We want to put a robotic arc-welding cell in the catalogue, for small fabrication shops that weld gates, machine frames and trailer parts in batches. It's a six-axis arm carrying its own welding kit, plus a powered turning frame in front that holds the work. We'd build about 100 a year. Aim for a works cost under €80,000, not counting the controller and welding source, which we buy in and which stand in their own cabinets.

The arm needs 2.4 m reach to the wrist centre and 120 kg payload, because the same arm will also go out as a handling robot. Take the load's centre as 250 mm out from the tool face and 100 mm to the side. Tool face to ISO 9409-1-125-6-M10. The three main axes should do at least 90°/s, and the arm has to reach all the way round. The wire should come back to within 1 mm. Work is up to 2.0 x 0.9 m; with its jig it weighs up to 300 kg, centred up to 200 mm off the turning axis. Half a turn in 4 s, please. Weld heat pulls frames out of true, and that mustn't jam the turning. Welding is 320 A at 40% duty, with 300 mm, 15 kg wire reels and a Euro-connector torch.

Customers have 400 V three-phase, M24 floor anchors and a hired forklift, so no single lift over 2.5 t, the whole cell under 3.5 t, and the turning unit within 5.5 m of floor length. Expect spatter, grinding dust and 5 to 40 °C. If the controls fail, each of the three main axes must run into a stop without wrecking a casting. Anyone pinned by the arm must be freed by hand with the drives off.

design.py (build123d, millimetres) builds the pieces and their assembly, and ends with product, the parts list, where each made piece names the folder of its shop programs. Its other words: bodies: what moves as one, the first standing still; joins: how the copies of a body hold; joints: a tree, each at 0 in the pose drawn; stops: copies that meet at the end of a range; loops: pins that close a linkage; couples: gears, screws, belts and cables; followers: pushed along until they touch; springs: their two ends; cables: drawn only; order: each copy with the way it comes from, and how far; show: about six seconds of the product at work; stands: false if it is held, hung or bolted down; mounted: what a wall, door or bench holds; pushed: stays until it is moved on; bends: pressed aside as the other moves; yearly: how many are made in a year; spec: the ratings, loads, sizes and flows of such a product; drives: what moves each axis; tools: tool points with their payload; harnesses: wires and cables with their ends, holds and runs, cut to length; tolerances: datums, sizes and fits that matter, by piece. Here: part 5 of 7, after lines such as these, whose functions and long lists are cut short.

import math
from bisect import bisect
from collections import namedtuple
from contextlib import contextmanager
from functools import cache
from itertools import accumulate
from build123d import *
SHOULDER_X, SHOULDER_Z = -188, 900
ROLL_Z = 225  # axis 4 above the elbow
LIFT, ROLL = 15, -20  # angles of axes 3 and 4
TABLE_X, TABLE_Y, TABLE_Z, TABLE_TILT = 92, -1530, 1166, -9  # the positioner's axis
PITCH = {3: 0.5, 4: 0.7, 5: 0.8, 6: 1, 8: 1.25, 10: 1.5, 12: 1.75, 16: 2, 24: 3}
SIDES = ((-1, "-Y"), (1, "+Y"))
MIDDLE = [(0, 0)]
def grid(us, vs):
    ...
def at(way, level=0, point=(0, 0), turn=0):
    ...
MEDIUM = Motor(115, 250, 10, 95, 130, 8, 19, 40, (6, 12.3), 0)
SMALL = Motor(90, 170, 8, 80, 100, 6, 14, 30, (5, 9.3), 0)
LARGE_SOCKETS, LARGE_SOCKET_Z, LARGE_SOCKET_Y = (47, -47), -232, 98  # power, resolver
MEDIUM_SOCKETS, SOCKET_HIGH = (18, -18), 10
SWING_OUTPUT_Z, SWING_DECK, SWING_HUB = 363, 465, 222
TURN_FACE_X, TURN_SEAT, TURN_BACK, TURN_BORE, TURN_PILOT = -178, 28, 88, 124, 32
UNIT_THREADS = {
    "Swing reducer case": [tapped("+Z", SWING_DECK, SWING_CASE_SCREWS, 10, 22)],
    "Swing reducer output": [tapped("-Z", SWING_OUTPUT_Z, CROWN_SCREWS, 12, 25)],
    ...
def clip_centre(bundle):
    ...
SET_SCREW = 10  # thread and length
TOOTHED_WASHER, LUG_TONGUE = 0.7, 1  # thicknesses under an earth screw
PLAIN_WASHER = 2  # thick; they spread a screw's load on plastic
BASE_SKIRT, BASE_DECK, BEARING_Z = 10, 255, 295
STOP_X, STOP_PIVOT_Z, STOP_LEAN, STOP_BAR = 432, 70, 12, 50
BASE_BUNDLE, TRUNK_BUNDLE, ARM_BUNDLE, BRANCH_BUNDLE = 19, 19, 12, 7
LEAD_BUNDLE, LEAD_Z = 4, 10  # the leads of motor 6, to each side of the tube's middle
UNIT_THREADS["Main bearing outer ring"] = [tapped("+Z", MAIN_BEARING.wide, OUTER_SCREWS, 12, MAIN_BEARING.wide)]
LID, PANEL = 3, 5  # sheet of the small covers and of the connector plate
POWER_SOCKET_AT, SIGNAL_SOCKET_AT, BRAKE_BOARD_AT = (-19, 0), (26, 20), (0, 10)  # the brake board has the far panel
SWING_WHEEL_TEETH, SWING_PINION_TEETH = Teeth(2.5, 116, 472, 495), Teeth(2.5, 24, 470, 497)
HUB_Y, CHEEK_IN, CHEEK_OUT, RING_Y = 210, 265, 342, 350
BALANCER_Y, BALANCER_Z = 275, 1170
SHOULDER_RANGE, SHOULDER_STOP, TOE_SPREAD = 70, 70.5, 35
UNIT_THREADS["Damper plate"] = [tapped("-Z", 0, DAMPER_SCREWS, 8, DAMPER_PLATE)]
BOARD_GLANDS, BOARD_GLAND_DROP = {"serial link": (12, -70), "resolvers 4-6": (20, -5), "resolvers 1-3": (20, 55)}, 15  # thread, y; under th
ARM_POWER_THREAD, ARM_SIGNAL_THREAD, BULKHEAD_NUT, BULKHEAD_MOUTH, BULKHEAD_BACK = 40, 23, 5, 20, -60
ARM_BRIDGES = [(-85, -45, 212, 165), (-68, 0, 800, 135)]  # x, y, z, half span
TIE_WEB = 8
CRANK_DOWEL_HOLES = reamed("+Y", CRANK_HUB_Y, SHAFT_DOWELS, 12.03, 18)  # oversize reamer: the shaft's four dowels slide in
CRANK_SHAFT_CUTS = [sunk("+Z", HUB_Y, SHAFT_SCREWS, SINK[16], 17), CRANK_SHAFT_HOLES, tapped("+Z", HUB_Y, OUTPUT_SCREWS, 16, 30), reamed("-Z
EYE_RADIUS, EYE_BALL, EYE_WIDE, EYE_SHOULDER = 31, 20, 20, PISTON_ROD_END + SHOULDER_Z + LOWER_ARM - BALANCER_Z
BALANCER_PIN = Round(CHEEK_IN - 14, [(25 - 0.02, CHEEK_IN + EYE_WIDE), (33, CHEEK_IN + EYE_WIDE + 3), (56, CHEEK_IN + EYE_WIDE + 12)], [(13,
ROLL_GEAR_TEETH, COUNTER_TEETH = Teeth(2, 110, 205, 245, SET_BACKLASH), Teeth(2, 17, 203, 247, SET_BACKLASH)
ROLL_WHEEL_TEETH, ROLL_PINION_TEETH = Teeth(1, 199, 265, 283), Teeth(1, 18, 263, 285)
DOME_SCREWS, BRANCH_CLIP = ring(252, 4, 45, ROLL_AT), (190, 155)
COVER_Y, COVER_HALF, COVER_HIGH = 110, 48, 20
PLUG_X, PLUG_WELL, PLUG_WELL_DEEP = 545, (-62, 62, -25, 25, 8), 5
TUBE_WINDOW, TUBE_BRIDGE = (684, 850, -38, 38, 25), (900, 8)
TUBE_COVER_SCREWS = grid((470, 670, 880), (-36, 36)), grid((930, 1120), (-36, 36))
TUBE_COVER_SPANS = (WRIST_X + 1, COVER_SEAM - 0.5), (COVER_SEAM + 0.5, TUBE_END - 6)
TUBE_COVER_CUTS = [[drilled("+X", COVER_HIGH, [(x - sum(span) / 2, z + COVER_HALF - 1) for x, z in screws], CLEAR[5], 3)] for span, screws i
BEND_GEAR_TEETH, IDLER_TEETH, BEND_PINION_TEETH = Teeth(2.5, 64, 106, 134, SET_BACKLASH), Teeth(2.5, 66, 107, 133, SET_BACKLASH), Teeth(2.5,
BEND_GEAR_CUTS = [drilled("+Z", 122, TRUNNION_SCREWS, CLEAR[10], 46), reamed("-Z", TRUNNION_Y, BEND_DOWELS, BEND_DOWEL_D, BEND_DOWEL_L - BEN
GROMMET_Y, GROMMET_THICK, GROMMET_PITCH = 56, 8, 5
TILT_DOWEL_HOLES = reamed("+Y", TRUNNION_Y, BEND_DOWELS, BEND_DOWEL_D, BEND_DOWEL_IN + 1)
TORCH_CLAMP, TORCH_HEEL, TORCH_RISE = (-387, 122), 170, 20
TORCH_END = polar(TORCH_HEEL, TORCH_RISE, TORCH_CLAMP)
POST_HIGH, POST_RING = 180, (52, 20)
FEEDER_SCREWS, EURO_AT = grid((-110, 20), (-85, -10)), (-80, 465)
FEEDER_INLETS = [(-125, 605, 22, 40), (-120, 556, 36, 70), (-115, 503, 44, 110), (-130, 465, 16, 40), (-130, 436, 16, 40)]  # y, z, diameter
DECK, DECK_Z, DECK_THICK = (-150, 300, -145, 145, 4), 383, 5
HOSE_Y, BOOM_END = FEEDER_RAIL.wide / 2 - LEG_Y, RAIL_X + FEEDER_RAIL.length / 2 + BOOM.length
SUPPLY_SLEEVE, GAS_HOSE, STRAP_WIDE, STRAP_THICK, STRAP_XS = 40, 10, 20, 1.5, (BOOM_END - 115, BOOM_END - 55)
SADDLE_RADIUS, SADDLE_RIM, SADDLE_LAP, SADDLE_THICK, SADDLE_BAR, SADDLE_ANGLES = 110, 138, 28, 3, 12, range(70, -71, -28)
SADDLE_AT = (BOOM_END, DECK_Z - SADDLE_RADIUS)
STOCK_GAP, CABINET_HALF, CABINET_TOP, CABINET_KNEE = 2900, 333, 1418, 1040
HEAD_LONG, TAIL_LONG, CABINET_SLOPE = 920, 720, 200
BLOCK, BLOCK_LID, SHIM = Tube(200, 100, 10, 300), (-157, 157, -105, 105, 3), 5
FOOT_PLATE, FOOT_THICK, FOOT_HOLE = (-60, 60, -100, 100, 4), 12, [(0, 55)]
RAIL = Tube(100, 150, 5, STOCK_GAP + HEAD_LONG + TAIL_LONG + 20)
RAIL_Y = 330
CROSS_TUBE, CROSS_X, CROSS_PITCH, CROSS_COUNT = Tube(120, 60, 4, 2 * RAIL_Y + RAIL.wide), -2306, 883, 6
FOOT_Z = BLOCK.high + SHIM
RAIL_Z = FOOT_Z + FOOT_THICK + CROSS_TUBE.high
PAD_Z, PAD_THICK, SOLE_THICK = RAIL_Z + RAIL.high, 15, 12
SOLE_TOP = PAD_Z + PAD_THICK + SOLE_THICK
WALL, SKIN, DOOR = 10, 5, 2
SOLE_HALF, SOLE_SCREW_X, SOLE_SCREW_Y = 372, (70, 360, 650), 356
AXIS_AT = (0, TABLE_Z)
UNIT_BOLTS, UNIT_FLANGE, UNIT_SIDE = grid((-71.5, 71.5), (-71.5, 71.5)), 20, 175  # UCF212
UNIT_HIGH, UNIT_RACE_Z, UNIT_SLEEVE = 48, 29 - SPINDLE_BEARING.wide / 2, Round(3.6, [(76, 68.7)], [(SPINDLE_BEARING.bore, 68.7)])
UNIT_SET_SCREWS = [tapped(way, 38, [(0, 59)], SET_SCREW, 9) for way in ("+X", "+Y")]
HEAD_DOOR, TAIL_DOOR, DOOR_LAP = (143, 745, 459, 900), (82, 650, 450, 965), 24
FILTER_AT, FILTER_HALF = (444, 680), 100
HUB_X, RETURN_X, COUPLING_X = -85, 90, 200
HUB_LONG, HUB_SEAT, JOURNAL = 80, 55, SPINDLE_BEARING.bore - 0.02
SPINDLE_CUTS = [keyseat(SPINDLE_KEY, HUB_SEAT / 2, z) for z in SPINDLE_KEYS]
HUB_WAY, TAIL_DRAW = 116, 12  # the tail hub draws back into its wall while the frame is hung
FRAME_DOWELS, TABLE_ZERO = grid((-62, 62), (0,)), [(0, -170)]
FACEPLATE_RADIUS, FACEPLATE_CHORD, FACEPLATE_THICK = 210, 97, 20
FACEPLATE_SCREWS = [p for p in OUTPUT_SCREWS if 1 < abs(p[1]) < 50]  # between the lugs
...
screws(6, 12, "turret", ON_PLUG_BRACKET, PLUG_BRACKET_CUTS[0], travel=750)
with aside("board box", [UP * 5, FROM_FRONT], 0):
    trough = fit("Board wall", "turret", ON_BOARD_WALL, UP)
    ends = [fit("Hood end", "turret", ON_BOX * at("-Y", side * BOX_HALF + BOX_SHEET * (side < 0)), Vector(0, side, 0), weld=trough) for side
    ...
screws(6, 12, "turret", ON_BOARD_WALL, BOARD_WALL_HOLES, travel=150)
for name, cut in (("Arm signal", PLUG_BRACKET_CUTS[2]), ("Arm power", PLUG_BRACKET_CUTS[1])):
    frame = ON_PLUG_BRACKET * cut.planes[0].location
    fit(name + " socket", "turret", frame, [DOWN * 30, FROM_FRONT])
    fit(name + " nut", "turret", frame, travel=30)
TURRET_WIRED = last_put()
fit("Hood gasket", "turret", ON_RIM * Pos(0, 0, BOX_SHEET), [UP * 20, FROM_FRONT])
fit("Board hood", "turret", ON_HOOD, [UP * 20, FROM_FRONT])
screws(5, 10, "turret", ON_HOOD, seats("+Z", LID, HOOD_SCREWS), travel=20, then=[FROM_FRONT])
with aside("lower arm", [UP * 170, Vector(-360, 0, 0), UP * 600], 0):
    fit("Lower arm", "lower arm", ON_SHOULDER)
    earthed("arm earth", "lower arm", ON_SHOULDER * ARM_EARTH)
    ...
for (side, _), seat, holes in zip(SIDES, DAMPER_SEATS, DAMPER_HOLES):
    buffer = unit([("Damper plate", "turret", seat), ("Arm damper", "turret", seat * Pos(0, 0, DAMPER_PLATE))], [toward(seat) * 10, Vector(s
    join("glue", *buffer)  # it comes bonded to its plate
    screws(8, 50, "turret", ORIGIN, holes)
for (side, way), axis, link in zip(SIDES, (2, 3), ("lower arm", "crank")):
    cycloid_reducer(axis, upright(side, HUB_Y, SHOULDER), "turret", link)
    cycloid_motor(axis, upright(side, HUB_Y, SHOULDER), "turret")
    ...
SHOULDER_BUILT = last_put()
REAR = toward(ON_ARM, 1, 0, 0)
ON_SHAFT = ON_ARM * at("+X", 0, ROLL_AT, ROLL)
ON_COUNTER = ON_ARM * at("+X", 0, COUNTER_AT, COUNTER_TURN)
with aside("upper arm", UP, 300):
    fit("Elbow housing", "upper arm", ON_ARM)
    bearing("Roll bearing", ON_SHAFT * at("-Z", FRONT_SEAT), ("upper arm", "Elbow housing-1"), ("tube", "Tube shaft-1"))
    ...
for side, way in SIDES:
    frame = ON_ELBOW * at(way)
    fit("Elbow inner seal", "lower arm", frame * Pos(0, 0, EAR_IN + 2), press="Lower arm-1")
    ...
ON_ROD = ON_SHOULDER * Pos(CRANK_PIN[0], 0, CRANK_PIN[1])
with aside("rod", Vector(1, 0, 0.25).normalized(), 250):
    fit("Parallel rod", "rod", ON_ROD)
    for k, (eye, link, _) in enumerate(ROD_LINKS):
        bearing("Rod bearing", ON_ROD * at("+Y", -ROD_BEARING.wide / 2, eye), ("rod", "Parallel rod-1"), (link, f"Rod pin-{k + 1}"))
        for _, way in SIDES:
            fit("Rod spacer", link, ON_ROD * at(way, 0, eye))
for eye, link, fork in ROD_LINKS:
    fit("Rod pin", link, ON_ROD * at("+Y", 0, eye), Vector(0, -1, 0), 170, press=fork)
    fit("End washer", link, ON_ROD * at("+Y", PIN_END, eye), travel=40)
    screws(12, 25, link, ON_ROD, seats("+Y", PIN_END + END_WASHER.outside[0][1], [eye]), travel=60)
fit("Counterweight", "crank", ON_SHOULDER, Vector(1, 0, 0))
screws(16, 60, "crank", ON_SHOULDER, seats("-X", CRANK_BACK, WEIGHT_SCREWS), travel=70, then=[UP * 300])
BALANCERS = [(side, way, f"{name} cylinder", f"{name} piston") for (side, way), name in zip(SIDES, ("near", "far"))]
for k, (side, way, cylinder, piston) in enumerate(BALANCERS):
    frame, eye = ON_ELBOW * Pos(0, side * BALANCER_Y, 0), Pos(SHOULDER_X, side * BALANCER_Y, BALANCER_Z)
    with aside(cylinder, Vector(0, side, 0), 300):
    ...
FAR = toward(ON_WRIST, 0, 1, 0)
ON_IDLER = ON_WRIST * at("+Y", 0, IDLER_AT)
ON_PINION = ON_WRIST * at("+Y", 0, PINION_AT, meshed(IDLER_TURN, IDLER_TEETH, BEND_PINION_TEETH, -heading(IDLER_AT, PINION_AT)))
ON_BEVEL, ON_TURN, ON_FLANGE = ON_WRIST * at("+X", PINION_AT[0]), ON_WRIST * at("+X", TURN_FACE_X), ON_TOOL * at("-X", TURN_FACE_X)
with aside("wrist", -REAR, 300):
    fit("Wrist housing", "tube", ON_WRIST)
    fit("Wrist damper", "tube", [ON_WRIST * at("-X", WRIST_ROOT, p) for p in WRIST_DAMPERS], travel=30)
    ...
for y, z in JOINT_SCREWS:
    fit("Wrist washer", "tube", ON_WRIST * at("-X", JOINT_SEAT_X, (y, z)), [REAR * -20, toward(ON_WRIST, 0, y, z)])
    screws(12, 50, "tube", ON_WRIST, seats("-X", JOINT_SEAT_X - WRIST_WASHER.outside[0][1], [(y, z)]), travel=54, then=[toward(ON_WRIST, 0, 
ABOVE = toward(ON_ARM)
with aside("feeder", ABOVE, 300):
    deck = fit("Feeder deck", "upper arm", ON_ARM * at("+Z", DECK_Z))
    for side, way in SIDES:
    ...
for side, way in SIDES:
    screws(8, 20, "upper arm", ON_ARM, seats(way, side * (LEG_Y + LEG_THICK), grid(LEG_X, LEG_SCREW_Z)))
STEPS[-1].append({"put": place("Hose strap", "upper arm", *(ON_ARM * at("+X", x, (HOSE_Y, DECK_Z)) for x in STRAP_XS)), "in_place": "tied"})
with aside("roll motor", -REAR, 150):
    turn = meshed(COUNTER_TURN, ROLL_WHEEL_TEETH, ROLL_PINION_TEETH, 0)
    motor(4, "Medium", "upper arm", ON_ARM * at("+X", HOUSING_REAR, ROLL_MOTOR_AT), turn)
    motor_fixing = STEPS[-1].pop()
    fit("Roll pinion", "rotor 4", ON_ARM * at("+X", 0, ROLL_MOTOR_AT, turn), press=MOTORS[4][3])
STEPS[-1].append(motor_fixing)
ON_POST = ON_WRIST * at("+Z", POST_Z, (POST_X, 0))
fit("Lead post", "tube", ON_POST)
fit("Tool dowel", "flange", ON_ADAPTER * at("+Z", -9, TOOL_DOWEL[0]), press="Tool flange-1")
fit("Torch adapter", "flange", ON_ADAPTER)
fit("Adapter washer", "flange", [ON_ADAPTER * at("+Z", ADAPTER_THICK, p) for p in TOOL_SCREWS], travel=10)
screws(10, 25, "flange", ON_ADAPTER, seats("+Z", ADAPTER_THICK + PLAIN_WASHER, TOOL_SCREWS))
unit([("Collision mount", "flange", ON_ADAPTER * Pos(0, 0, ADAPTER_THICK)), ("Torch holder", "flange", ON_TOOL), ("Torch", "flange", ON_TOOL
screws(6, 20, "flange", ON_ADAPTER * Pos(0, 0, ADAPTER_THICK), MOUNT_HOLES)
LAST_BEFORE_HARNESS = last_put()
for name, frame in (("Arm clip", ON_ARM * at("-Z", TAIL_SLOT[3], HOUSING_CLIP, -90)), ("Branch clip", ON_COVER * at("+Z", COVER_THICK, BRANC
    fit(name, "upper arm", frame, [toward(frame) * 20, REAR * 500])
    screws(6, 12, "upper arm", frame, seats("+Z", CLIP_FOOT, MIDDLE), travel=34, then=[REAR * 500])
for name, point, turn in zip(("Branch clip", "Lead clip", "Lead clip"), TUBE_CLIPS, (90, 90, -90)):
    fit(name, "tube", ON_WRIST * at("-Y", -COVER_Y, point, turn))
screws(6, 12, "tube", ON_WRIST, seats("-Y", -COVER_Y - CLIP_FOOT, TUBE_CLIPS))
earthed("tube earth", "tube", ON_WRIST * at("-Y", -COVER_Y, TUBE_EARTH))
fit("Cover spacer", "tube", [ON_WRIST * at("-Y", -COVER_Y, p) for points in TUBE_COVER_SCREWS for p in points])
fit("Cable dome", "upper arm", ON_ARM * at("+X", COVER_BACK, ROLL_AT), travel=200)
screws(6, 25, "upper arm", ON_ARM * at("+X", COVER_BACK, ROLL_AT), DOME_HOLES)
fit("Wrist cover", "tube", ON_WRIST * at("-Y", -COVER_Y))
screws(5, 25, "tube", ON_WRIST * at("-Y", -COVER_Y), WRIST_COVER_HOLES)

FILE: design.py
for name, span, points in zip(("Front tube cover", "Rear tube cover"), TUBE_COVER_SPANS, TUBE_COVER_SCREWS):
    fit(name, "tube", ON_WRIST * Pos(sum(span) / 2, -COVER_Y, 1 - COVER_HALF) * Rot(0, 0, -90), -FAR)
    screws(5, 30, "tube", ON_WRIST, seats("-Y", -COVER_Y - COVER_HIGH, points))

# ---- positioner; all welds are MAG fillets
CROSS_XS = [CROSS_X + CROSS_PITCH * k for k in range(CROSS_COUNT)]
FOOT_Y = CROSS_TUBE.length / 2
PACKED = grid((CROSS_XS[1], CROSS_XS[-1]), (-FOOT_Y, FOOT_Y))
for x, y in PACKED:
    frame = ON_BED * Pos(x, y, 0) * Rot(0, 0, 180 * (y < 0))
    block = fit("Packing block", "ground", frame * Pos(0, 0, BLOCK.high / 2))
    fit("Packing plate", "ground", frame * Pos(0, 0, BLOCK.high), weld=block)
with aside("bed", UP, 100):
    cross_tubes = fit("Cross tube", "ground", [ON_BED * Pos(x, 0, RAIL_Z - CROSS_TUBE.high / 2) * Rot(0, 0, 90) for x in CROSS_XS])
    for side, _ in SIDES:
        for x, cross_tube in zip(CROSS_XS, cross_tubes):
            fit("Foot plate", "ground", ON_BED * at("+Z", FOOT_Z, (x, side * FOOT_Y), 90 - 90 * side), DOWN, weld=cross_tube)
        rail = fit("Bed rail", "ground", ON_BED * Pos((TAIL_LONG - HEAD_LONG) / 2, side * RAIL_Y, RAIL_Z + RAIL.high / 2), weld=cross_tubes)
        fit("Bed pad", "ground", [stock * Pos(TAIL_LONG / 2, y * RAIL_Y, PAD_Z) * Rot(0, 0, 90 - 90 * y) * Pos(-TAIL_LONG / 2, 0, 0) for stock, y in ((ON_TAIL, side), (ON_HEAD, -side))], weld=rail)
FOOT_BOLTS = [(x, y + math.copysign(FOOT_HOLE[0][1], y)) for x, y in PACKED]
screws(16, 50, "ground", ON_BED, seats("+Z", FOOT_Z + FOOT_THICK, FOOT_BOLTS), "Bolt")
fit("Nut M16", "ground", [ON_BED * at("-Z", BLOCK.high - BLOCK.wall, p) for p in FOOT_BOLTS], [DOWN * 40, Vector(300, 0, 0)])  # through the open end of the block
CABINETS = (("Head", ON_HEAD, HEAD_LONG, HEAD_HOOD, HEAD_DOOR), ("Tail", ON_TAIL, TAIL_LONG, TAIL_HOOD, TAIL_DOOR))
FROM_ABOVE = [UP * 500]


def on_hood(stock, long):
    return stock * Pos(long, 0, CABINET_KNEE) * Rot(0, SLOPE_ANGLE - 180, 0)


def flange_bearing(frame, way):
    unit([("Flange bearing housing", "ground", frame), ("Flange bearing insert", "fixture", frame)], way)


def lock_spindle(stock):
    for cut in UNIT_SET_SCREWS:
        frame = stock * at("+X", WALL, AXIS_AT) * cut.planes[0].location * Pos(0, 0, SET_SCREW + (JOURNAL - UNIT_SLEEVE.outside[0][0]) / 2)
        fit("Set screw", "fixture", frame, [toward(frame) * 40, toward(stock, 0, 60, 0), *FROM_ABOVE])


def link_pin(eye, then=()):
    """A pin and its screw hold the ball of a rod end on the face under it."""
    frame = eye * Pos(0, 0, -CHEEK_IN - EYE_WIDE / 2)
    fit("Balancer pin", "ground", frame, [toward(frame) * 60, *then])
    screws(12, 60, "ground", frame, seats("+Z", BALANCER_PIN.inside[0][1], MIDDLE), travel=75, then=then)


# The tail spindle is locked once the frame hangs on it.
ON_LINK = ON_HEAD * Pos(LINK_X, 0, TABLE_Z - LINK_DROP)

for (name, stock, long, hood, _), turn in zip(CABINETS, (-TABLE_TILT, TABLE_TILT)):
    outward, on_axis, on_back = toward(stock, 1, 0, 0), stock * at("+X", 0, AXIS_AT), stock * at("+X", long - SKIN)
    turned_axis, frame = on_axis * Rot(0, 0, turn), on_axis * Pos(0, 0, WALL)
    with aside(name + "stock", UP, 100):
        floor = fit(name + " sole", "ground", stock * at("+Z", SOLE_TOP - SOLE_THICK))
        walls = [fit("Inner wall", "ground", stock * at("+X"), UP, weld=floor)]
        if name == "Head":
            walls.append(fit("Head bulkhead", "ground", stock * at("+X", BULKHEAD_X), UP, weld=floor))
            fit("Link boss", "ground", ON_LINK * at("-X", -EYE_WIDE / 2, (LINK_SPAN, 0)), outward, weld=walls[0])
        else:
            fit("Torque post", "ground", on_axis * Pos(*TORQUE_POST_AT), weld=walls)
        sides = [fit(name + " side", "ground", stock * at("-Y", side * CABINET_HALF + SKIN * (side < 0)), toward(stock, 0, side, 0), weld=[floor, *walls]) for side, _ in SIDES]
        fit(name + " back", "ground", on_back, weld=[floor, *sides])
        for pair in cleat_faces(hood):
            for face, side in zip(pair, sides):
                fit("Hood cleat", "ground", on_hood(stock, long) * face * Pos(0, 0, -SKIN - CLEAT_THICK), weld=side)
    screws(12, 25, "ground", stock, seats("+Z", SOLE_TOP, grid(SOLE_SCREW_X, (-SOLE_SCREW_Y, SOLE_SCREW_Y))))
    if name == "Head":
        fit_glands("ground", on_back, HEAD_BACK_CUTS, "motor 7", "resolver 7", "bed earth")
        earthed("bed earth", "ground", stock * at("+X", BULKHEAD_X + WALL, BULKHEAD_EARTH, 90), [UP * 1100])
        with aside("table drive", [outward * 410, UP * 800], 0):
            spindle = fit("Head spindle", "fixture", turned_axis)
            key("Spindle key", "fixture", turned_axis, SPINDLE_CUTS[1], spindle)
            fit("Spindle hub", "fixture", turned_axis * at("-Z", COUPLING_X), outward, press=spindle)
            cycloid_reducer(7, on_axis * Pos(0, 0, COUPLING_X), "ground", "fixture", turn)
            with aside("drive plate", -outward, 450):
                on_plate = on_axis * Pos(0, 0, DRIVE_PLATE_X)
                fit("Drive plate", "ground", on_plate)
                fit("Drive post", "ground", ON_LINK * at("+X", EYE_WIDE / 2), -outward)
                screws(12, 50, "ground", on_plate, DRIVE_PLATE_CUTS[-1])
                with aside("torque link", -outward, 60):
                    fit("Torque link", "ground", ON_LINK * at("+Y"))
                    for eye in (ON_LINK * at(way, level, turn=90) for way, level in (("+Y", 0), ("-Y", LINK_SPAN))):
                        unit([("Rod end", "ground", eye), ("Rod end ball", "ground", eye)], -toward(eye))
                link_pin(ON_LINK * at("-X"))
            flange_bearing(frame, [outward * -200])
        link_pin(ON_LINK * at("+X", 0, (LINK_SPAN, 0)), [UP * 800])
        cycloid_motor(7, on_axis * Pos(0, 0, COUPLING_X), "ground", FROM_ABOVE)
        LAST_IN_HEADSTOCK = last_put()
    else:
        fit_glands("ground", on_back, TAIL_BACK_CUTS, "return 1", "return 2")
        flange_bearing(frame, [outward * 180, *FROM_ABOVE])
    screws(16, 50, "ground", frame, seats("-Z", -WALL, UNIT_BOLTS), "Bolt")
    for side, _ in SIDES:
        fit("Nut M16", "ground", [frame * at("+Z", UNIT_FLANGE, p) for p in UNIT_BOLTS if side * p[0] > 0], [outward * 45, toward(stock, 0, 100 * side, 0), *FROM_ABOVE])
    if name == "Tail":
        spindle = fit("Tail spindle", "fixture", turned_axis, -outward, 400)
    SLIDING = [spindle, key("Spindle key", "fixture", turned_axis, SPINDLE_CUTS[0], spindle), fit("Spindle hub", "fixture", turned_axis * Pos(0, 0, HUB_X), -outward, press=spindle)]
FRONT, FRAME_UP, STAND = toward(ON_FRAME, 0, -1, 0), toward(ON_FRAME), Rot(0, 90, 0)
FRAME_Z = (FRAME_POST.length + FRAME_TUBE.high) / 2
with aside("fixture frame", [Vector(TAIL_DRAW / 2, 0, 0), FRONT * 500], 0):
    posts = fit("Frame post", "fixture", [ON_FRAME * Pos(side * (FRAME_TUBE.length - FRAME_POST.high) / 2, 0, 0) * STAND for side, _ in SIDES])
    for side, _ in SIDES:
        tube = fit("Frame tube", "fixture", ON_FRAME * Pos(0, 0, side * FRAME_Z), FRAME_UP * side, weld=posts)
        for end, way in ((-1, "-X"), (1, "+X")):
            fit("Frame cap", "fixture", ON_FRAME * at(way, end * FRAME_TUBE.length / 2, (0, side * FRAME_Z)), weld=tube)
    for (side, _), post in zip(SIDES, posts):
        lugs = fit("Frame lug", "fixture", [ON_FRAME * Rot(0, 0, 90 - 90 * side) * Pos(FRAME_TUBE.length / 2, 0, z - LUG_THICK / 2) for z in (-LUG_Z, LUG_Z)], Vector(side, 0, 0), weld=post)
        frame = ON_FRAME * at("+X", side * (STOCK_GAP / 2 + HUB_X))
        faceplate = fit("Faceplate", "fixture", frame * Pos(0, 0, -FACEPLATE_THICK * (side > 0)), Vector(side, 0, 0), weld=lugs)
        fit("Faceplate pilot", "fixture", frame * Rot(90 + 90 * side, 0, 0), Vector(side, 0, 0), press=faceplate)
STEPS[-1][-1]["aside"] = {name: [TAIL_DRAW, 0, 0] for name in SLIDING}
fit("Crank dowel", "fixture", ON_FRAME * at("+X", -STOCK_GAP / 2 - HUB_X - 15, FRAME_DOWELS[1]), [Vector(40, 0, 0), FRONT * -300], press="Faceplate-1")
for end, way in ((-1, "+X"), (1, "-X")):
    for side, _ in SIDES:
        holes = seats(way, end * (STOCK_GAP / 2 + HUB_X - FACEPLATE_THICK), [p for p in FACEPLATE_SCREWS if side * p[0] > 0])
        screws(16, 50, "fixture", ON_FRAME, holes, then=[FRONT * (-300 * side)])
lock_spindle(ON_HEAD)
lock_spindle(ON_TAIL)
ON_RETURN = ON_TAIL * at("+X", RETURN_X, AXIS_AT)
INTO_TAIL = [toward(ON_RETURN) * 100, *FROM_ABOVE]
unit([("Return coupling stud", "fixture", ON_RETURN), ("Return coupling case", "ground", ON_RETURN)], [toward(ON_RETURN) * 120, *FROM_ABOVE])
fit("Torque arm", "ground", ON_RETURN * Pos(0, 0, RETURN_FACE), INTO_TAIL)
fit("Arm washer", "ground", [ON_RETURN * at("+Z", RETURN_FACE + TORQUE_ARM_THICK, p) for p in TORQUE_ARM_SCREWS], INTO_TAIL)
screws(8, 20, "ground", ON_RETURN, seats("+Z", RETURN_FACE + TORQUE_ARM_THICK + PLAIN_WASHER, TORQUE_ARM_SCREWS), travel=60, then=FROM_ABOVE)
RETURN_TERMINALS = screws(10, 16, "ground", ON_RETURN * Pos(0, 0, 3 * LUG_TONGUE), RETURN_THREADS[0], travel=60, then=FROM_ABOVE)
for (name, stock, long, _, door), hood_holes in zip(CABINETS, (HEAD_HOOD_CUTS, TAIL_HOOD_CUTS)):
    fit(name + " hood", "ground", on_hood(stock, long), toward(stock, 1, 0, 1).normalized())
    for holes in hood_holes:
        screws(6, 16, "ground", on_hood(stock, long), holes, "Button screw")
    for side, way in SIDES:
        frame = stock * Pos(sum(door[:2]) / 2, 0, 0) * Rot(0, 0, 90 + 90 * side) * at("-Y", -CABINET_HALF, (-sum(door[:2]) / 2, 0))
        leaf = fit(name + " door", "ground", frame)
        screws(5, 8, "ground", frame, seats("+Z", DOOR, door_screws(door)))
        if name == "Head":
            fit("Air filter", "ground", frame * at("+Z", DOOR, FILTER_AT), snap=leaf)
ON_JIG = ON_FRAME * Pos(JIG_X, -FRAME_TUBE.wide / 2 - SHIM - JIG_UPRIGHT.wide / 2, 0)
with aside("jig", FRONT, 100):
    rungs = fit("Jig rung", "fixture", [ON_JIG * Pos(0, 0, z) for z in RUNG_Z])
    for side, _ in SIDES:
        bar = fit("Jig upright", "fixture", ON_JIG * Pos(side * JIG_HALF, 0, 0) * STAND, Vector(side, 0, 0), weld=rungs)
        fit("Jig seat", "fixture", [ON_JIG * at("+Y", JIG_UPRIGHT.wide / 2, (side * (JIG_HALF + 22), z)) for z in (-FRAME_Z, FRAME_Z)], weld=bar)
        fit("Jig block", "fixture", [ON_JIG * at("-Y", -JIG_UPRIGHT.wide / 2, (side * JIG_HALF, k * WORK_PITCH)) for k in (-1, 0, 1)], weld=bar)
for z, turn in ((RUNG_Z[0], 215), (RUNG_Z[-1], -45)):
    frame = ON_JIG * Pos(0, -JIG_UPRIGHT.wide / 2, z) * Rot(0, 0, -90) * Rot(turn, 0, 0)
    clamp = unit([("Screw clamp", "fixture", frame), ("Clamp spindle", "fixture", frame * at("+X")), ("Clamp handle", "fixture", frame * at("+X", 70))], toward(frame))
    join("press", *clamp[1:])
ON_WORK = ON_JIG * Pos(0, -JIG_UPRIGHT.wide / 2 - JIG_BLOCK_THICK - WORK_BAR.wide / 2, 0)
work_bars = fit("Work bar", "fixture", [ON_WORK * Pos(0, 0, k * WORK_PITCH) for k in (-1, 0, 1)], FRONT)
for k in (-1, 0, 1):
    screws(6, 10, "fixture", ON_WORK * Pos(0, 0, k * WORK_PITCH), WORK_BAR_HOLES)
fit("Work brace", "fixture", ON_WORK * Pos(0, -WORK_BAR.wide, 0) * Rot(0, -WORK_ANGLE, 0), FRONT, weld=work_bars)


# ================================================================ wiring
# The controller and the welding source stand in cabinets of their own; the stop buttons there cut the drives and let the brakes fall in.
#   400 V three-phase, one servo amplifier an axis: power socket pins 1 to 24 to motors 1 to 6; motor 7 has a cable of its own
#   24 V 4 A that opens the brakes, switched with the drives by the controller's two contactors: power socket pins 27 and 26 to the brake board
#   24 V 2 A for opening a brake by hand: power socket pin 25 to the brake board
#   24 V 0.3 A and the RS-485 pair: signal socket to the measurement board, which excites and reads resolvers 1 to 6, and counts their turns on its cell too
#   welding current, 320 A at 40% duty: source, supply sleeve, feeder, torch lead, arc, work, jig, frame, tail spindle, coupling, two return leads
WELDING_AMPS = 200  # root mean square
MOTOR_AMPS = {1: 9, 2: 9, 3: 9, 4: 5.4, 5: 5.4, 6: 1.8, 7: 9}
BRAKE_AMPS = {1: 0.6, 2: 0.6, 3: 0.6, 4: 0.4, 5: 0.4, 6: 0.3, 7: 0.6}
PHASES = (("U", "black"), ("V", "brown"), ("W", "grey"), ("PE", "green-yellow"))
CORE_COLOURS = ("white", "brown", "green", "yellow", "grey", "pink")
RESOLVER_CABLE = {"kind": "6x0.14 screened robot cable, PTFE twisted pairs", "d": 4}
PHASE_WIRE, BRAKE_WIRE = {9: "2.5 mm2 flex 600 V", 5.4: "1 mm2 PTFE 600 V", 1.8: "0.5 mm2 PTFE 600 V"}, "0.5 mm2 PTFE 600 V"  # by amps
SCREEN_PINS, WRIST_AXES = (19, 19, 20), (4, 5, 6)  # in a plug that three resolvers share


def resolver_nets(axis):
    return ["EXC", "GND", f"SIN{axis}", "MID", f"COS{axis}", "MID"]


def motor_ends(axis):
    _, frame, case, _ = MOTORS[axis]
    if case.startswith("Large"):
        mouths, kinds = [at("+Y", LARGE_SOCKET_Y, (x, LARGE_SOCKET_Z)) for x in LARGE_SOCKETS], ("M23 6", "M23 12")
    elif case.startswith("Medium"):
        mouths, kinds = [at("-Z", -MEDIUM.length - SOCKET_HIGH, (x, 0)) for x in MEDIUM_SOCKETS], ("M17 6", "M17 8")
    else:
        mouths, kinds = [at("-X", -SMALL.side / 2, (y, TURN_FACE_X + TURN_BACK)) for y in (GROMMET_PITCH, -GROMMET_PITCH)], ("lead", "lead")
    more = {1: {"exit": DOWN}, 4: {"exit": -ABOVE}, 6: {"row": toward(frame), "pitch": 1.5}}.get(axis, {})
    return {f"{name} {axis}": {"on": case, "by": kind, "at": (frame * mouth).position, "out": toward(frame * mouth), "fitted_in_place": axis in (2, 3, 7), **more}
            for name, mouth, kind in zip(("motor", "resolver"), mouths, kinds)}


def motor_cores(axis):
    """Net, wire and amps for each pin of a motor's plug."""
    phases = [(phase if phase == "PE" else f"{phase}{axis}", f"{PHASE_WIRE[MOTOR_AMPS[axis]]} {colour}", MOTOR_AMPS[axis] * (phase != "PE")) for phase, colour in PHASES]
    return phases + [(f"BRAKE{axis}", BRAKE_WIRE + " red", BRAKE_AMPS[axis]), ("GND", BRAKE_WIRE + " blue", BRAKE_AMPS[axis])]


def pins(plug, axis=1):
    """Six pins in a row; three axes may share a plug."""
    return [f"{plug}.{6 * ((axis - 1) % 3) + k}" for k in range(1, 7)]


def base_pins(axis):
    return [*(f"power.{4 * axis - 4 + k}" for k in range(1, 5)), f"brakes.{axis}", f"brakes.{axis + 6}"]


def motor_wires(axis, starts, ends):
    return [[net, start, end, wire, amps] for (net, wire, amps), start, end in zip(motor_cores(axis), starts, ends)]


def resolver_cable(axis, starts, ends, *screen):
    """screen: the pin that takes it at each end."""
    (one, *_), first = zip(*(pin.split(".") for pin in starts))
    (other, *_), second = zip(*(pin.split(".") for pin in ends))
    cores = [[*core, 0.02] for core in zip(resolver_nets(axis), first, second, CORE_COLOURS)]
    return {**RESOLVER_CABLE, "from": one, "to": other, "cores": cores + [["GND", *map(str, screen), "screen", 0]] * bool(screen)}


def clipped(name, bundle, copy=1):
    frame = PLACES[name][copy - 1]
    return {"by": f"{name}-{copy}", "at": spot(frame, *clip_centre(bundle)), "along": toward(frame, 0, 1, 0), "after": f"{name}-{copy}"}


def glands(*cables):
    return {cable + " gland": GLAND_HOLDS[cable + " gland"] for cable in cables}


def led(frame, *points):
    return [spot(frame, *point) for point in points]


def braided(*via):
    return {"via": via, "cover": "braid"}


def sleeved(*via):
    return {"via": via, "cover": "sleeve"}


def wrist_plug(z, out, mates):
    """Half of a sealed pair in the well under the tube cover, where the wrist parts from the arm; the motor's is M-coded, for 630 V, with leading earth."""
    return {"on": "Arm tube-1", "by": "M12 power 6" if z < 0 else "M12 8", "at": spot(ON_WRIST, PLUG_X, -COVER_Y - 5, z), "out": out, "mates": mates}


def shoulder_plugs(side):
    """Where the harnesses part: the lower one (-1) ends in two bulkhead sockets, the upper one (1) in their plugs."""
    return {name: {"by": kind, "at": spot(PLACES[socket][0], 0, 0, BULKHEAD_MOUTH if side > 0 else BULKHEAD_BACK), "out": UP * side,
                   **({"on": socket + "-1"} if side > 0 else {"on": "Plug bracket-1", "drawn": socket + "-1", "after": TURRET_WIRED})}
            for name, kind, socket in (("arm power", "M40 20", "Arm power socket"), ("arm signals", "M23 20", "Arm signal socket"))}


def later(step, things):
    return {name: {**thing, "after": step} for name, thing in things.items()}


# Wherever phase wires leave a housing they lie in a spatter-proof glass-silicone sleeve. Along axes 1 and 4 it is loose, and along axis 5 there is only
# the trunnion's liner, so each wire and cable twists by itself: 380, 420 and 1,450 degrees a metre.
# The lower harness goes into the open base as a tested loom, and reducer and turret are lowered over its upper end.
# Only the plugs behind glands are closed in place.
LOWER_HARNESS = {
    "name": "Lower",
    "after": "Base-1",
    "ends": {
        "power": {"on": "Connector plate-1", "drawn": "Power socket-1", "by": "heavy-duty 64", "amps": 16, "at": spot(ON_PANEL, *POWER_SOCKET_AT, PANEL - 12), "out": -toward(ON_PANEL)},
        "signal": {"on": "Connector plate-1", "drawn": "Signal socket-1", "by": "M23 12", "at": spot(ON_PANEL, *SIGNAL_SOCKET_AT, PANEL - 12), "out": -toward(ON_PANEL)},
        "base earth": EARTH_POINTS["base earth"],
        "brake supply": {"board": "Brake board-1", "ref": "J1"},
        "brakes": {"board": "Brake board-1", "ref": "J2"},
        **later(TURRET_WIRED, {name: {"board": "Measurement board-1", "ref": ref, "fitted_in_place": True} for name, ref in (("serial link", "J1"), ("resolvers 1-3", "J2"), ("resolvers 4-6", "J3"))}),
        **later(TURRET_WIRED, motor_ends(1)),
        **later(SHOULDER_BUILT, motor_ends(2) | motor_ends(3)),
        **shoulder_plugs(-1),
    },
    "holds": {
        "tail": {"at": [280, 0, 62], "along": [-1, 0, 0]},
        "base clip": clipped("Base clip", BASE_BUNDLE),
        "trunk clip": clipped("Trunk clip", TRUNK_BUNDLE),
        **later(TURRET_WIRED, glands(*BOARD_GLANDS)),
        **later(SHOULDER_BUILT, glands("motor 2", "resolver 2", "motor 3", "resolver 3")),
    },
    "runs": [
        sleeved("power", 295, "tail"), ["signal", 270, "tail"], ["brake supply", 295, "tail"], braided("brakes", 265, "tail"), ["base earth", 160, "tail"],
        braided("tail", 155, "base clip"),
        sleeved("base clip", 710, [30, 0, 100], [0, 0, 220], [0, 0, 500], [-25, -5, 575], "trunk clip"),
        *(["trunk clip", length, name + " gland", 90, name] for name, length in zip(BOARD_GLANDS, (130, 120, 145))),
        sleeved("trunk clip", 365, [-165, 40, 610], [-130, 110, 620], [-60, 110, 650], "motor 1"),
        ["trunk clip", 470, [-175, 60, 600], [-140, 190, 600], [-60, 219, 650], "resolver 1"],
        sleeved("trunk clip", 395, [-175, -90, 610], [-185, -250, 620], "motor 2 gland", 370, [-170, -520, 622], [-138, -625, 670], "motor 2"),
        ["trunk clip", 415, [-190, -100, 615], [-215, -250, 620], "resolver 2 gland", 365, [-222, -520, 622], [-240, -625, 670], "resolver 2"],
        sleeved("trunk clip", 445, [-185, 60, 620], [-190, 190, 625], [-215, 280, 620], "motor 3 gland", 365, [-222, 520, 622], [-240, 625, 670], "motor 3"),
        ["trunk clip", 435, [-180, 70, 630], [-185, 250, 620], "resolver 3 gland", 370, [-170, 520, 622], [-138, 625, 670], "resolver 3"],
        sleeved("trunk clip", 175, [-165, -25, 606], "arm power"), ["trunk clip", 150, [-160, -25, 595], "arm signals"],
    ],
    "wires": [*(wire for axis in range(1, 7) for wire in motor_wires(axis, base_pins(axis), pins("arm power", axis) if axis in WRIST_AXES else pins(f"motor {axis}"))),
              ["PE", "power.28", "base earth.1", PHASE_WIRE[9] + " green-yellow"], *(["PE", f"power.{pin + 10}", f"arm power.{pin}", PHASE_WIRE[5.4] + " green-yellow"] for pin in (19, 20)),
              *([net, f"power.{24 + pin}", f"brake supply.{pin}", "0.75 mm2 PTFE 600 V " + colour, amps]
                for pin, (net, colour, amps) in enumerate((("VIN", "red", 1.3), ("GND", "blue", 3), ("RELEASE", "white", 3)), 1))],
    "cables": [*(resolver_cable(axis, pins("resolvers 1-3", axis), pins(f"resolver {axis}"), pin, 7) for axis, pin in enumerate(SCREEN_PINS, 1)),
               *(resolver_cable(axis, pins("resolvers 4-6", axis), pins("arm signals", axis), pin, pin) for axis, pin in zip(WRIST_AXES, SCREEN_PINS)),
               {"kind": "4x0.25 screened robot cable, PTFE twisted pairs", "d": 4, "from": "signal", "to": "serial link",
                "cores": [[net, str(pin), str(pin), colour, 0.3] for pin, (net, colour) in enumerate(zip(("VIN", "GND", "DATA_A", "DATA_B"), CORE_COLOURS), 1)]}],
}
WRIST_LEADS = (("motor 6", -LEAD_Z), ("resolver 6", LEAD_Z))
# The upper harness is drawn in from the shoulder, its slim plugs first and one behind the other; its clips go on round it.
UPPER_HARNESS = {
    "name": "Upper",
    "after": LAST_BEFORE_HARNESS,
    "ends": {
        **shoulder_plugs(1),
        **{name: EARTH_POINTS[name] for name in ("arm earth", "tube earth")},
        **motor_ends(4), **motor_ends(5),
        **{name: wrist_plug(z, REAR, f"Lead of {name}.plug") for name, z in WRIST_LEADS},
    },
    "holds": {
        # These two straps are looped through their slots before the upper arm is hung, and drawn tight by their tails
        **{name: {"tie": "Lower arm-1", "at": spot(ON_SHOULDER, x + TIE_WEB + ARM_BUNDLE / 2, y, z), "along": UP, "after": "@lower arm"}
           for name, (x, y, z, _) in zip(("lower bridge", "upper bridge"), ARM_BRIDGES)},
        "arm clip": clipped("Arm clip", ARM_BUNDLE),
        "branch clip": clipped("Branch clip", BRANCH_BUNDLE),
        "tube bridge": {"tie": "Arm tube-1", "at": spot(ON_WRIST, TUBE_BRIDGE[0], 0, 3), "along": REAR},
        "cover clip": clipped("Branch clip", BRANCH_BUNDLE, 2),
    },
    "runs": [
        braided("arm power", 340, *led(ON_SHOULDER, (-25, -60, 40)), "lower bridge"), braided("arm signals", 345, *led(ON_SHOULDER, (0, -60, 40)), "lower bridge"),
        braided("lower bridge", 610, *led(ON_SHOULDER, (-60, -20, 500)), "upper bridge", 395, *led(ON_ELBOW, (-45, 0, -40), (15, 0, 40)), "arm clip"),
        sleeved("arm clip", 435, *led(ON_ARM, (270, 14, 64), (345, 25, 95), (365, 90, 110), (325, 150, BRANCH_CLIP[1] - 15)), "branch clip"),
        sleeved("branch clip", 560, *led(ON_ARM, (280, 255, 120), (60, 254, 120), (-80, 254, 130)), "motor 4"),
        ["branch clip", 550, *led(ON_ARM, (280, 240, 115), (60, 218, 120), (-80, 218, 130)), "resolver 4"],
        sleeved("arm clip", 1160, *led(ON_ARM, (270, -4, 62), (345, 0, 90), (382, 0, 160), (355, 0, 215), (280, 0, ROLL_Z), (-150, 0, ROLL_Z)), "tube bridge"),
        ["tube bridge", 145, "motor 5"], ["tube bridge", 145, "resolver 5"],
        sleeved("tube bridge", 300, *led(ON_WRIST, (830, -40, 0), (760, -100, 0), (690, -118, 0)), "cover clip"),
        ["cover clip", 65, "motor 6"], ["cover clip", 68, "resolver 6"],
        ["lower bridge", 155, *led(ON_SHOULDER, (-110, -45, 160)), "arm earth"], ["cover clip", 80, "tube earth"],
    ],
    "wires": [*(wire for axis in WRIST_AXES for wire in motor_wires(axis, pins("arm power", axis), pins(f"motor {axis}"))),
              *(["PE", f"arm power.{pin}", f"{name} earth.1", PHASE_WIRE[5.4] + " green-yellow"] for pin, name in ((19, "arm"), (20, "tube")))],
    "cables": [resolver_cable(axis, pins("arm signals", axis), pins(f"resolver {axis}"), pin, 7) for axis, pin in zip(WRIST_AXES, SCREEN_PINS)],
}


def wrist_lead(name, z, clip, ends, runs, **cores):
    """Motor 6 comes with its leads. A grommet grips them in the tilt housing, and they cross axis 5 as loose fine wires in the trunnion's liner."""
    grommet = {"by": "Lead grommet-1", "at": spot(ON_WRIST, 0, -GROMMET_Y, math.copysign(GROMMET_PITCH, z)), "along": FAR}
    return {"name": f"Lead of {name}", "after": LAST_BEFORE_HARNESS,
            "ends": {name: motor_ends(6)[name], "plug": wrist_plug(z, -REAR, "Upper." + name), **ends},
            "holds": {"clip": clip, "grommet": grommet},
            "runs": [["plug", 51, "clip"], *runs, ["grommet", 12, name]], **cores}


def into_trunnion(z):
    return [*led(ON_WRIST, (60, -138, z), (15, -140, z), (0, -115, z / 2)), "grommet"]


MOTOR_LEAD = wrist_lead(*WRIST_LEADS[0], clipped("Lead clip", LEAD_BUNDLE), {},
                        [["clip", 550, *led(ON_WRIST, (400, -118, -LEAD_Z), (200, -118, -LEAD_Z)), *into_trunnion(-LEAD_Z)]],
                        wires=motor_wires(6, pins("plug"), pins("motor 6")))
RESOLVER_LEAD = wrist_lead(*WRIST_LEADS[1], clipped("Lead clip", LEAD_BUNDLE, 2), {"jacket": {"by": "strip", "body": "tube", "at": spot(ON_WRIST, 130, -124, LEAD_Z), "along": REAR}},
                           [["clip", 335, "jacket"], ["jacket", 215, *into_trunnion(LEAD_Z)]],
                           cables=[resolver_cable(6, pins("plug"), pins("jacket"), 7, 7)],
                           wires=[[net, start, end, "AWG26 PTFE 600 V " + colour, 0.02] for net, start, end, colour in zip(resolver_nets(6), pins("jacket"), pins("resolver 6"), CORE_COLOURS)])


def floor_cable(name, end, y, length, points, cabinet=(ON_HEAD, HEAD_LONG, LAST_IN_HEADSTOCK), **cores):
    """Through a cabinet's back to the duct in the floor."""
    stock, long, after = cabinet
    return {"name": f"Lead of {name}", "after": after,
            "ends": {name: end, "floor": {"by": "open", "at": spot(stock, long + 130, y, 8), "out": UP}},
            "holds": glands(name),
            "runs": [[name, length, *(spot(stock, x, y, z) for x, z in points), name + " gland", 585, spot(stock, long + 110, y, 450), "floor"]], **cores}


def welding_return(k):
    name, face = f"return {k + 1}", ON_RETURN * RETURN_THREADS[0].planes[k].location
    lug = {"on": RETURN_TERMINALS[k], "by": "ring M10", "at": face.position, "out": DOWN, "row": toward(face)}
    return floor_cable(name, lug, BACK_GLANDS[k][0], 1030, [(220, 750), (480, 520)], (ON_TAIL, TAIL_LONG, RETURN_TERMINALS[k]),
                       wires=[["WORK", name + ".1", "floor.1", "50 mm2 flex black", WELDING_AMPS / 2]])

SERVO_CABLE = {"kind": "6x1.5 screened servo cable 600 V", "d": 11, "from": "floor", "to": "motor 7",
               "cores": [[net, str(pin), str(pin), wire.split()[-1], amps] for pin, (net, wire, amps) in enumerate(motor_cores(7), 1)]}
HARNESSES = [
    LOWER_HARNESS, UPPER_HARNESS, MOTOR_LEAD, RESOLVER_LEAD,
    *(floor_cable(name, end, y, 735, [(640, 700), (740, 520)], cables=[cable])
      for (name, end), y, cable in zip(motor_ends(7).items(), LARGE_SOCKETS, (SERVO_CABLE, resolver_cable(7, pins("floor"), pins("resolver 7"), 7, 7)))),
    floor_cable("bed earth", EARTH_POINTS["bed earth"], 0, 745, [(315, 490), (650, 490)], wires=[["PE", "floor.1", "bed earth.1", "10 mm2 flex 600 V green-yellow"]]),
    *map(welding_return, range(2)),
]


def through(body, frame, *points):
    return [[body, spot(frame, *point), toward(frame, *way)] for point, way in points]


# The torch lead (current, filler wire, gas, water), the supply sleeve, the hoses and the wire conduit come with the welding kit.
# The ranges below are the robot's own; with the kit on, the controller keeps axes 1, 4 and 6 within about 120 degrees of this pose.
# Sleeve and gas hose hang in a free loop from the saddle to the welding source. All are drawn without their cores
SUPPLY_LOOP = [((900, 0, 350), (0.4, 0, -1)), ((1184, 0, 135), (1, 0, 0)), ((1473, 0, 456), (0.3, 0, 1)), ((1620, 0, 970), (1, 0, 0.6))]
SLEEVE_MOUTH = ((470, HOSE_Y, DECK_Z + 33), (1, 0.2, 0))
CABLES = [
    {"d": 17, "finish": "black rubber", "through": [
        *through("upper arm", ON_ARM, ((-305, *EURO_AT), (-1, 0, 0)), ((-588, -190, 241), (-0.8, -0.2, -0.5)), ((-884, -220, 205), (-0.8, 0.1, 0.5)), ((-972, -100, 470), (0.2, 0.5, 0.8))),
        *through("tube", ON_POST, *(((x, 0, POST_HIGH + POST_RING[0] - 8), (-1, 0, 0)) for x in (24, -24))),
        *through("tube", ON_WRIST, ((170, 130, 175), (-1, 0, 0))),
        *through("flange", ON_TOOL * Pos(TORCH_END[0], 0, TORCH_END[1]) * Rot(0, -TORCH_RISE, 0), ((0, 0, 0), (-1, 0, 0)))]},
    *({"d": d, "finish": finish, "through": [
        *through("upper arm", ON_ARM, ((50 + length, y, z), (1, 0, 0)), ((480, HOSE_Y, DECK_Z + rise), (1, 0, -0.1)), *(((x, HOSE_Y, DECK_Z + lift), (1, 0, 0)) for x in (STRAP_XS[0], BOOM_END))),
        *through("upper arm", ON_ARM * Pos(SADDLE_AT[0], HOSE_Y, SADDLE_AT[1]) * Rot(0, -LIFT, 0), ((SADDLE_RADIUS + lift, 0, 0), (0, 0, -1))),
        *through("ground", Pos(0, HOSE_Y - lift, 0), *SUPPLY_LOOP)]}
      for d, finish, (y, z, _, length), lift, rise in ((SUPPLY_SLEEVE, "black rubber", FEEDER_INLETS[2], SUPPLY_SLEEVE / 2, 32),
                                                       (GAS_HOSE, "white plastic", FEEDER_INLETS[0], SUPPLY_SLEEVE + GAS_HOSE / 2, 110))),
    *({"d": 9, "finish": finish, "through": through("upper arm", ON_ARM, ((50 + length, y, z), (1, 0, 0)), ((170, y - 35, z - 40), (0.8, 0, -0.6)), SLEEVE_MOUTH)}
      for finish, (y, z, _, length) in zip(("black rubber", "blue plastic", "red plastic"), (FEEDER_INLETS[1], *FEEDER_INLETS[3:]))),
    {"d": 14, "finish": "black rubber", "through": through("upper arm", ON_ARM, ((160, 85, 755), (-0.8, 0, 0.2)), ((95, 0, 740), (0, -1, -0.6)), ((47, -40, 660), (-1, 0, -0.3)))},
]

# ================================================================ joints
X_WAY, Y_WAY = Vector(1, 0, 0), Vector(0, 1, 0)


def hinge(name, on, moves, frame, axis, limits=None, **more):
    return {"name": name, "type": "hinge", "on": on, "moves": moves, "at": frame.position, "axis": axis, **({"range": limits} if limits else {}), **more}


JOINTS = [
    hinge("axis 1", "ground", "turret", at("+Z", BEARING_Z), UP, [-180, 180]),
    hinge("stop pin", "ground", "stop pin", ON_STOP, X_WAY, [-STOP_LEAN, STOP_LEAN]),
    # The controller keeps 20 to 160 degrees between the arms, so each of these two reaches its ends only where the other allows
    hinge("axis 2", "turret", "lower arm", ON_SHOULDER, -Y_WAY, [-SHOULDER_RANGE, SHOULDER_RANGE], after={"axis 3": LIFT}),
    hinge("axis 3", "turret", "crank", ON_SHOULDER, -Y_WAY, [LIFT - 28, LIFT + 105], after={"axis 2": 38}),
    hinge("elbow", "lower arm", "upper arm", ON_ELBOW, -Y_WAY),
    hinge("rod pivot", "crank", "rod", ON_ROD, -Y_WAY),
    hinge("axis 4", "upper arm", "tube", ON_SHAFT, REAR, [-300 - ROLL, 300 - ROLL]),
    hinge("axis 5", "tube", "tilt", ON_WRIST, -FAR, [-120, 120]),
    hinge("axis 6", "tilt", "flange", ON_FLANGE, REAR, [ROLL - 300, ROLL + 300]),
    hinge("axis 7", "ground", "fixture", ON_FRAME, X_WAY, [-180 - TABLE_TILT, 180 - TABLE_TILT]),
    hinge("swing wheel", "turret", "swing wheel", at("+Z", SWING_DECK), UP),
    hinge("countershaft", "upper arm", "countershaft", ON_COUNTER, REAR),
    hinge("idler", "tube", "idler", ON_IDLER, FAR),
    hinge("bend pinion", "tube", "bend pinion", ON_PINION, FAR),
    *(hinge(f"rotor {axis}", body, f"rotor {axis}", frame, toward(frame)) for axis, (body, frame, *_) in MOTORS.items()),
    *(joint for side, _, cylinder, piston in BALANCERS for joint in (
        hinge(cylinder, "upper arm", cylinder, ON_ELBOW * Pos(0, side * BALANCER_Y, 0), Y_WAY),
        {"name": piston, "type": "slide", "on": cylinder, "moves": piston, "at": [SHOULDER_X, side * BALANCER_Y, BALANCER_Z], "axis": DOWN})),
]
COUPLES = [
    {"follows": "swing wheel", "drive": "axis 1", "ratio": -35, "between": ["Swing reducer input-1", "Swing reducer output-1"], "unit": True},
    {"follows": "rotor 1", "drive": "swing wheel", "ratio": SWING_WHEEL_TEETH.count / SWING_PINION_TEETH.count, "between": ["Swing pinion-1", "Swing wheel-1"]},
    *({"follows": f"rotor {axis}", "drive": f"axis {axis}", "ratio": 185, "between": [f"Reducer input-{k}", f"Reducer output-{k}"], "unit": True} for k, axis in enumerate((2, 3, 7), 1)),
    {"follows": "countershaft", "drive": "axis 4", "ratio": -ROLL_GEAR_TEETH.count / COUNTER_TEETH.count, "between": ["Countershaft-1", "Roll gear-1"]},
    {"follows": "rotor 4", "drive": "countershaft", "ratio": -ROLL_WHEEL_TEETH.count / ROLL_PINION_TEETH.count, "between": ["Roll pinion-1", "Roll wheel-1"]},
    {"follows": "idler", "drive": "axis 5", "ratio": BEND_GEAR_TEETH.count / IDLER_TEETH.count, "between": ["Idler-1", "Bend gear-1"]},
    {"follows": "bend pinion", "drive": "idler", "ratio": -IDLER_TEETH.count / BEND_PINION_TEETH.count, "between": ["Bend pinion-1", "Idler-1"]},
    {"follows": "rotor 5", "drive": "bend pinion", "ratio": 25, "between": ["Bevel gearbox input-1", "Bevel gearbox output-1"], "unit": True},
    {"follows": "rotor 6", "drive": "axis 6", "ratio": 81, "between": ["Turn reducer input-1", "Turn reducer output-1"], "unit": True},
]
STOPS = [*({"joint": "stop pin", "at": side * STOP_LEAN, "between": ["Stop pin-1", "Base-1"]} for side, _ in SIDES),
         *({"joint": "axis 2", "at": side * SHOULDER_STOP, "between": ["Lower arm-1", f"Arm damper-{k}"]} for k, (side, _) in enumerate(SIDES, 1))]
# Arm and payload ask up to 5,600 N m at axis 2; the two balancers leave 1,800 of it at most to the drive. The amplifier of axis 7 limits its torque.
RATINGS = {1: (1950, 4900, 100), 2: (2500, 7000, 100), 3: (2500, 7000, 100), 4: (650, 1000, 210), 5: (650, 1000, 150), 6: (200, 500, 210), 7: (1500, 3000, 60)}  # N m rated, peak; degrees a second
DOWEL_CIRCLES = {  # dowels that share a torque: their holes, fit and position zone
    "Crank": (CRANK_DOWEL_HOLES, "H7", 0.02),
    "Crank shaft": (CRANK_SHAFT_CUTS[-1], "H7", 0.02),
    "Tilt housing": (TILT_DOWEL_HOLES, "H7", 0.015),
    "Bend gear": (BEND_GEAR_CUTS[-1], "H7", 0.01),  # jig ground
}
TOLERANCES = {piece: {"features": [{"at": spot(hole.location, 0, 0, -holes.depth / 2), "size": size, "position": zone} for hole in holes.planes]}
              for piece, (holes, size, zone) in DOWEL_CIRCLES.items()}
WELD_CYCLE = [  # axes 1 to 7, seconds
    (0, -20, 5, 25, -80, -30, -81, 1.2),  # the frame turns the work face up
    (67, -31, 18, 14, 43, 28, -81, 1.2),
    (57.6, -30.3, 26.4, -1, 41, 51, -81, 0.4),
    (57.5, -29.1, 26.8, -1.5, 41, 52, -81, 0.5),  # first fillet
    (58.5, -16, 28.5, -3, 41.5, 54, -81, 0.3),
    (57.5, -3, 31.2, -5.5, 42, 59, -81, 0.3),
    (57.5, -1.3, 31.2, -5.5, 42, 59, -81, 0.6),  # second fillet
    (62, -4, 19, 8, 42, 38, -81, 0.4),
    (0, 0, 0, 0, 0, 0, -81, 1),
    (0, 0, 0, 0, 0, 0, 0, 0.8),
]

# ================================================================ pieces
ORANGE, GREEN, GREY = "#f4562a paint", "#8fbfa8 paint", "#4c4852 paint"
DUCTILE, GREY_IRON, CAST_ALU, BAR_ALU = "ductile iron", "cast iron", "aluminium A356", "aluminium 6061-T6"
MILD, C45, ALLOY, CASE_STEEL = "mild steel S235", "steel C45", "alloy steel 42CrMo4", "case-hardening steel 16MnCr5"


def made(material, finish, *names):
    return {name: {"folder": name.lower().replace(" ", "_"), "material": material, "finish": finish} for name in names}


def bought(sold_as, material, *parts):
    """The parts of one unit: name, finish, grams and, if it has any, its threads."""
    return {name: {"bought": sold_as, "material": material, "finish": finish, "grams": grams, **({"threads": more[0]} if more else {})} for name, finish, grams, *more in parts}


def thread(male, size, pitch, start, end):
    return {"male": male, "d": size, "pitch": pitch, "from": [0, 0, start], "to": [0, 0, end]}


def threads(*cuts):
    return [{"male": False, "d": cut.size, "pitch": PITCH[cut.size], "from": p.origin, "to": p.origin - p.z_dir * cut.depth} for cut in cuts for p in cut.planes]


PIECES = {
    **made(DUCTILE, ORANGE, "Turret", "Lower arm", "Crank", "Parallel rod", "Elbow housing", "Arm tube", "Tilt housing"),
    **made(GREY_IRON, ORANGE, "Base"),
    **made("cast steel", ORANGE, "Counterweight"),
    **made(CAST_ALU, ORANGE, "Gear case", "Cable dome", "Wrist housing", "Wrist cover"),
    **made(BAR_ALU, ORANGE, "Gear cover", "Wrist gear lid", "Wrist lid", "Tilt cap"),
    **made(MILD, ORANGE, "Connector plate", "Neck lid", "Gland plate", "Board hood", "Hood end", "Board wall", "Motor plate", "Balancer tube", "Balancer top cap", "Balancer end cap", "Balancer ear", "Housing lid", "Front tube cover", "Rear tube cover"),
    **made("structural steel S355", ORANGE, "Pocket bracket", "Fork pocket"),
    **made("phenolic laminate", "black plastic", "Torch adapter"),
    **made("acetal (POM)", "black plastic", "Torque arm"),
    **made("rubber NBR", "black rubber", "Lid gasket"),
    **made(C45, GREY, "Spindle hub"),
    **made(C45, ORANGE, "Tool flange"),
    **made(MILD, "zinc steel", "Cable bracket"),
    **made("structural steel S355", "steel", "Membrane"),
    **made(ALLOY, "steel", "Crank shaft", "Elbow shaft", "Tube shaft", "Idler pin", "Trunnion"),
    **made(ALLOY, ORANGE, "Rod pin"),
    **made(ALLOY, "blackened steel", "Balancer pin"),
    **made(CASE_STEEL, "ground steel", "Swing wheel", "Swing pinion", "Roll gear", "Countershaft", "Roll wheel", "Roll pinion", "Bend gear", "Idler", "Bend pinion"),
    **made(C45, "steel", "Rod spacer", "Roll spacer", "Idler spacer", "Centring ring", "Cable tube", "Guide tube", "Head spindle", "Tail spindle"),
    **made(GREY_IRON, "steel", "Piston"),
    **made("hardened shaft steel", "chrome", "Piston rod"),
    **made("spring steel", "blackened steel", "Balancer spring"),
    **made("FR4", "green plastic", "Brake board", "Measurement board"),
    **made(MILD, GREY, "Feeder deck", "Feeder rail", "Hose boom", "Feeder leg", "Spool plate", "Faceplate", "Frame lug", "Jig upright", "Jig rung", "Jig seat", "Jig block"),
    **made(MILD, "grey paint", "Packing block", "Packing plate"),
    **made(MILD, GREEN, "Foot plate", "Cross tube", "Bed rail", "Bed pad", "Head sole", "Tail sole", "Head side", "Tail side", "Head hood", "Tail hood", "Inner wall", "Head bulkhead", "Torque post", "Head door", "Frame tube", "Frame post", "Frame cap"),
    **made("steel DC01", GREEN, "Tail door"),
    **made(MILD, "steel", "Work bar", "Work brace"),
    **made("structural steel S355", "zinc steel", "Stop pin"),
    **made(MILD, ORANGE, "Button guard", "Brake plate", "Board rim"),
    **made("rubber NBR", "black rubber", "Panel gasket", "Button skin", "Hood gasket", "Wrist gasket"),
    **made(MILD, "zinc steel", "Crown ring", "Plug bracket"),
    **made(ALLOY, "steel", "Elbow washer", "Eccentric bush"),
    **made("spring steel", "blackened steel", "Inner balancer spring"),
    **made("acetal (POM)", "black plastic", "Trunnion liner", "Guide liner", "Spring guide"),
    **made(MILD, GREY, "Saddle cheek", "Saddle bar"),
    **made(MILD, GREEN, "Head back", "Tail back", "Hood cleat", "Drive plate", "Drive post", "Link boss", "Torque link"),
    **made(C45, "blackened steel", "Faceplate pilot"),
    **made(ALLOY, "blackened steel", "Stop shaft"),
    **bought("AC servo motor 400 V 5 kW 16 N m with 24 V brake and resolver", "steel",
             ("Large motor stator", "#26262a paint", 15500),
             ("Large motor rotor", "steel", 6000),
             ("Large motor brake", "steel", 2800),
             ("Large motor resolver", "copper", 700)),
    **bought("AC servo motor 400 V 3 kW 9.5 N m with 24 V brake and resolver", "steel",
             ("Medium motor stator", "#26262a paint", 6500),
             ("Medium motor rotor", "steel", 2300),
             ("Medium motor brake", "steel", 900),
             ("Medium motor resolver", "copper", 250)),
    **bought("AC servo motor 400 V 1 kW 3.2 N m with 24 V brake and resolver", "steel",
             ("Small motor stator", "#26262a paint", 2900),
             ("Small motor rotor", "steel", 900),
             ("Small motor brake", "steel", 450),
             ("Small motor resolver", "copper", 150)),
    **bought("cycloidal reducer size 320 with main bearings and seals, 185 to 1, 3100 N m", "steel",
             ("Reducer case", "steel", 16000),
             ("Reducer output", "steel", 27000),
             ("Reducer input", "steel", 2000)),
    **bought("hollow cycloidal reducer size 200 with seals, 35 to 1, 1960 N m", "steel",
             ("Swing reducer case", "steel", 24000, threads(*UNIT_THREADS["Swing reducer case"])),
             ("Swing reducer output", "steel", 28000, threads(*UNIT_THREADS["Swing reducer output"])),
             ("Swing reducer input", "steel", 4000, threads(*UNIT_THREADS["Swing reducer input"]))),
    **bought("cycloidal reducer size 25 with main bearings and seals, 81 to 1, 245 N m", "steel",
             ("Turn reducer case", ORANGE, 3000, threads(*UNIT_THREADS["Turn reducer case"])),
             ("Turn reducer output", "steel", 2900, threads(*UNIT_THREADS["Turn reducer output"])),
             ("Turn reducer input", "steel", 155)),
    **bought("bevel planetary gearbox with hollow output, 25 to 1, 230 N m, peak 370 N m, 3 minutes of play", "steel",
             ("Bevel gearbox case", "steel", 7000, threads(*UNIT_THREADS["Bevel gearbox case"])),
             ("Bevel gearbox output", "steel", 1000),
             ("Bevel gearbox input", "steel", 1800)),
    **bought("sealed crossed roller bearing 350 x 540 x 45, static 473 kN", "bearing steel 100Cr6",
             ("Main bearing outer ring", "ground steel", 24000, threads(*UNIT_THREADS["Main bearing outer ring"])),
             ("Main bearing inner ring", "ground steel", 19000)),
    **bought("sealed ball bearing 61830, 150 x 190 x 20", "bearing steel 100Cr6",
             ("Crank bearing outer ring", "ground steel", 700),
             ("Crank bearing inner ring", "ground steel", 700)),
    **bought("sealed spherical roller bearing 22208, 40 x 80 x 28", "bearing steel 100Cr6",
             ("Rod bearing outer ring", "ground steel", 285),
             ("Rod bearing inner ring", "ground steel", 285)),
    **bought("sealed ball bearing 62207, 35 x 72 x 23", "bearing steel 100Cr6",
             ("Ear bearing outer ring", "ground steel", 185),
             ("Ear bearing inner ring", "ground steel", 185)),
    **bought("cylindrical roller bearing NJ 204, 20 x 47 x 14", "bearing steel 100Cr6",
             ("Counter bearing outer ring", "ground steel", 82),
             ("Counter bearing inner ring", "ground steel", 28)),
    **bought("sealed ball bearing 61916 C3, 80 x 110 x 16", "bearing steel 100Cr6",
             ("Bend bearing outer ring", "ground steel", 200),
             ("Bend bearing inner ring", "ground steel", 200)),
    **bought("spherical roller bearing 22206, 30 x 62 x 20", "bearing steel 100Cr6",
             ("Pinion bearing outer ring", "ground steel", 140),
             ("Pinion bearing inner ring", "ground steel", 140)),
    **bought("ball bearing 6016 C3, 80 x 125 x 22", "bearing steel 100Cr6",
             ("Idler bearing outer ring", "ground steel", 425),
             ("Idler bearing inner ring", "ground steel", 425)),
    **bought("taper roller bearing 30212, 60 x 110 x 23.75", "bearing steel 100Cr6",
             ("Elbow bearing outer ring", "ground steel", 290),
             ("Elbow bearing inner ring", "ground steel", 590)),
    **bought("taper roller bearing 30220, 100 x 180 x 37", "bearing steel 100Cr6",
             ("Roll bearing outer ring", "ground steel", 1204),
             ("Roll bearing inner ring", "ground steel", 2446)),
    **bought("flanged bearing unit UCF212, shaft 60", "cast iron",
             ("Flange bearing housing", GREY, 3000),
             ("Flange bearing insert", "ground steel", 1200, threads(*UNIT_SET_SCREWS))),
    **bought("rotary coupling for a welding return, 400 A, with M16 stud", "brass",
             ("Return coupling stud", "brass", 500, [thread(True, 16, 2, 0, -24)]),
             ("Return coupling case", "brass", 2300, threads(*RETURN_THREADS))),
    **bought("rotary shaft seal 78 x 100 x 10", "rubber NBR", ("Swing seal", "black rubber", 50)),
    **bought("rotary shaft seal 190 x 220 x 15", "rubber NBR", ("Tube seal", "black rubber", 190)),
    **bought("rotary shaft seal 45 x 62 x 8", "rubber NBR", ("Guide seal", "black rubber", 18)),
    **bought("rotary shaft seal 30 x 50 x 7", "rubber NBR", ("Pinion seal", "black rubber", 14)),
    **bought("rotary shaft seal 60 x 80 x 8", "rubber NBR", ("Elbow inner seal", "black rubber", 28)),
    **bought("rotary shaft seal 45 x 110 x 8", "rubber NBR", ("Elbow outer seal", "black rubber", 80)),
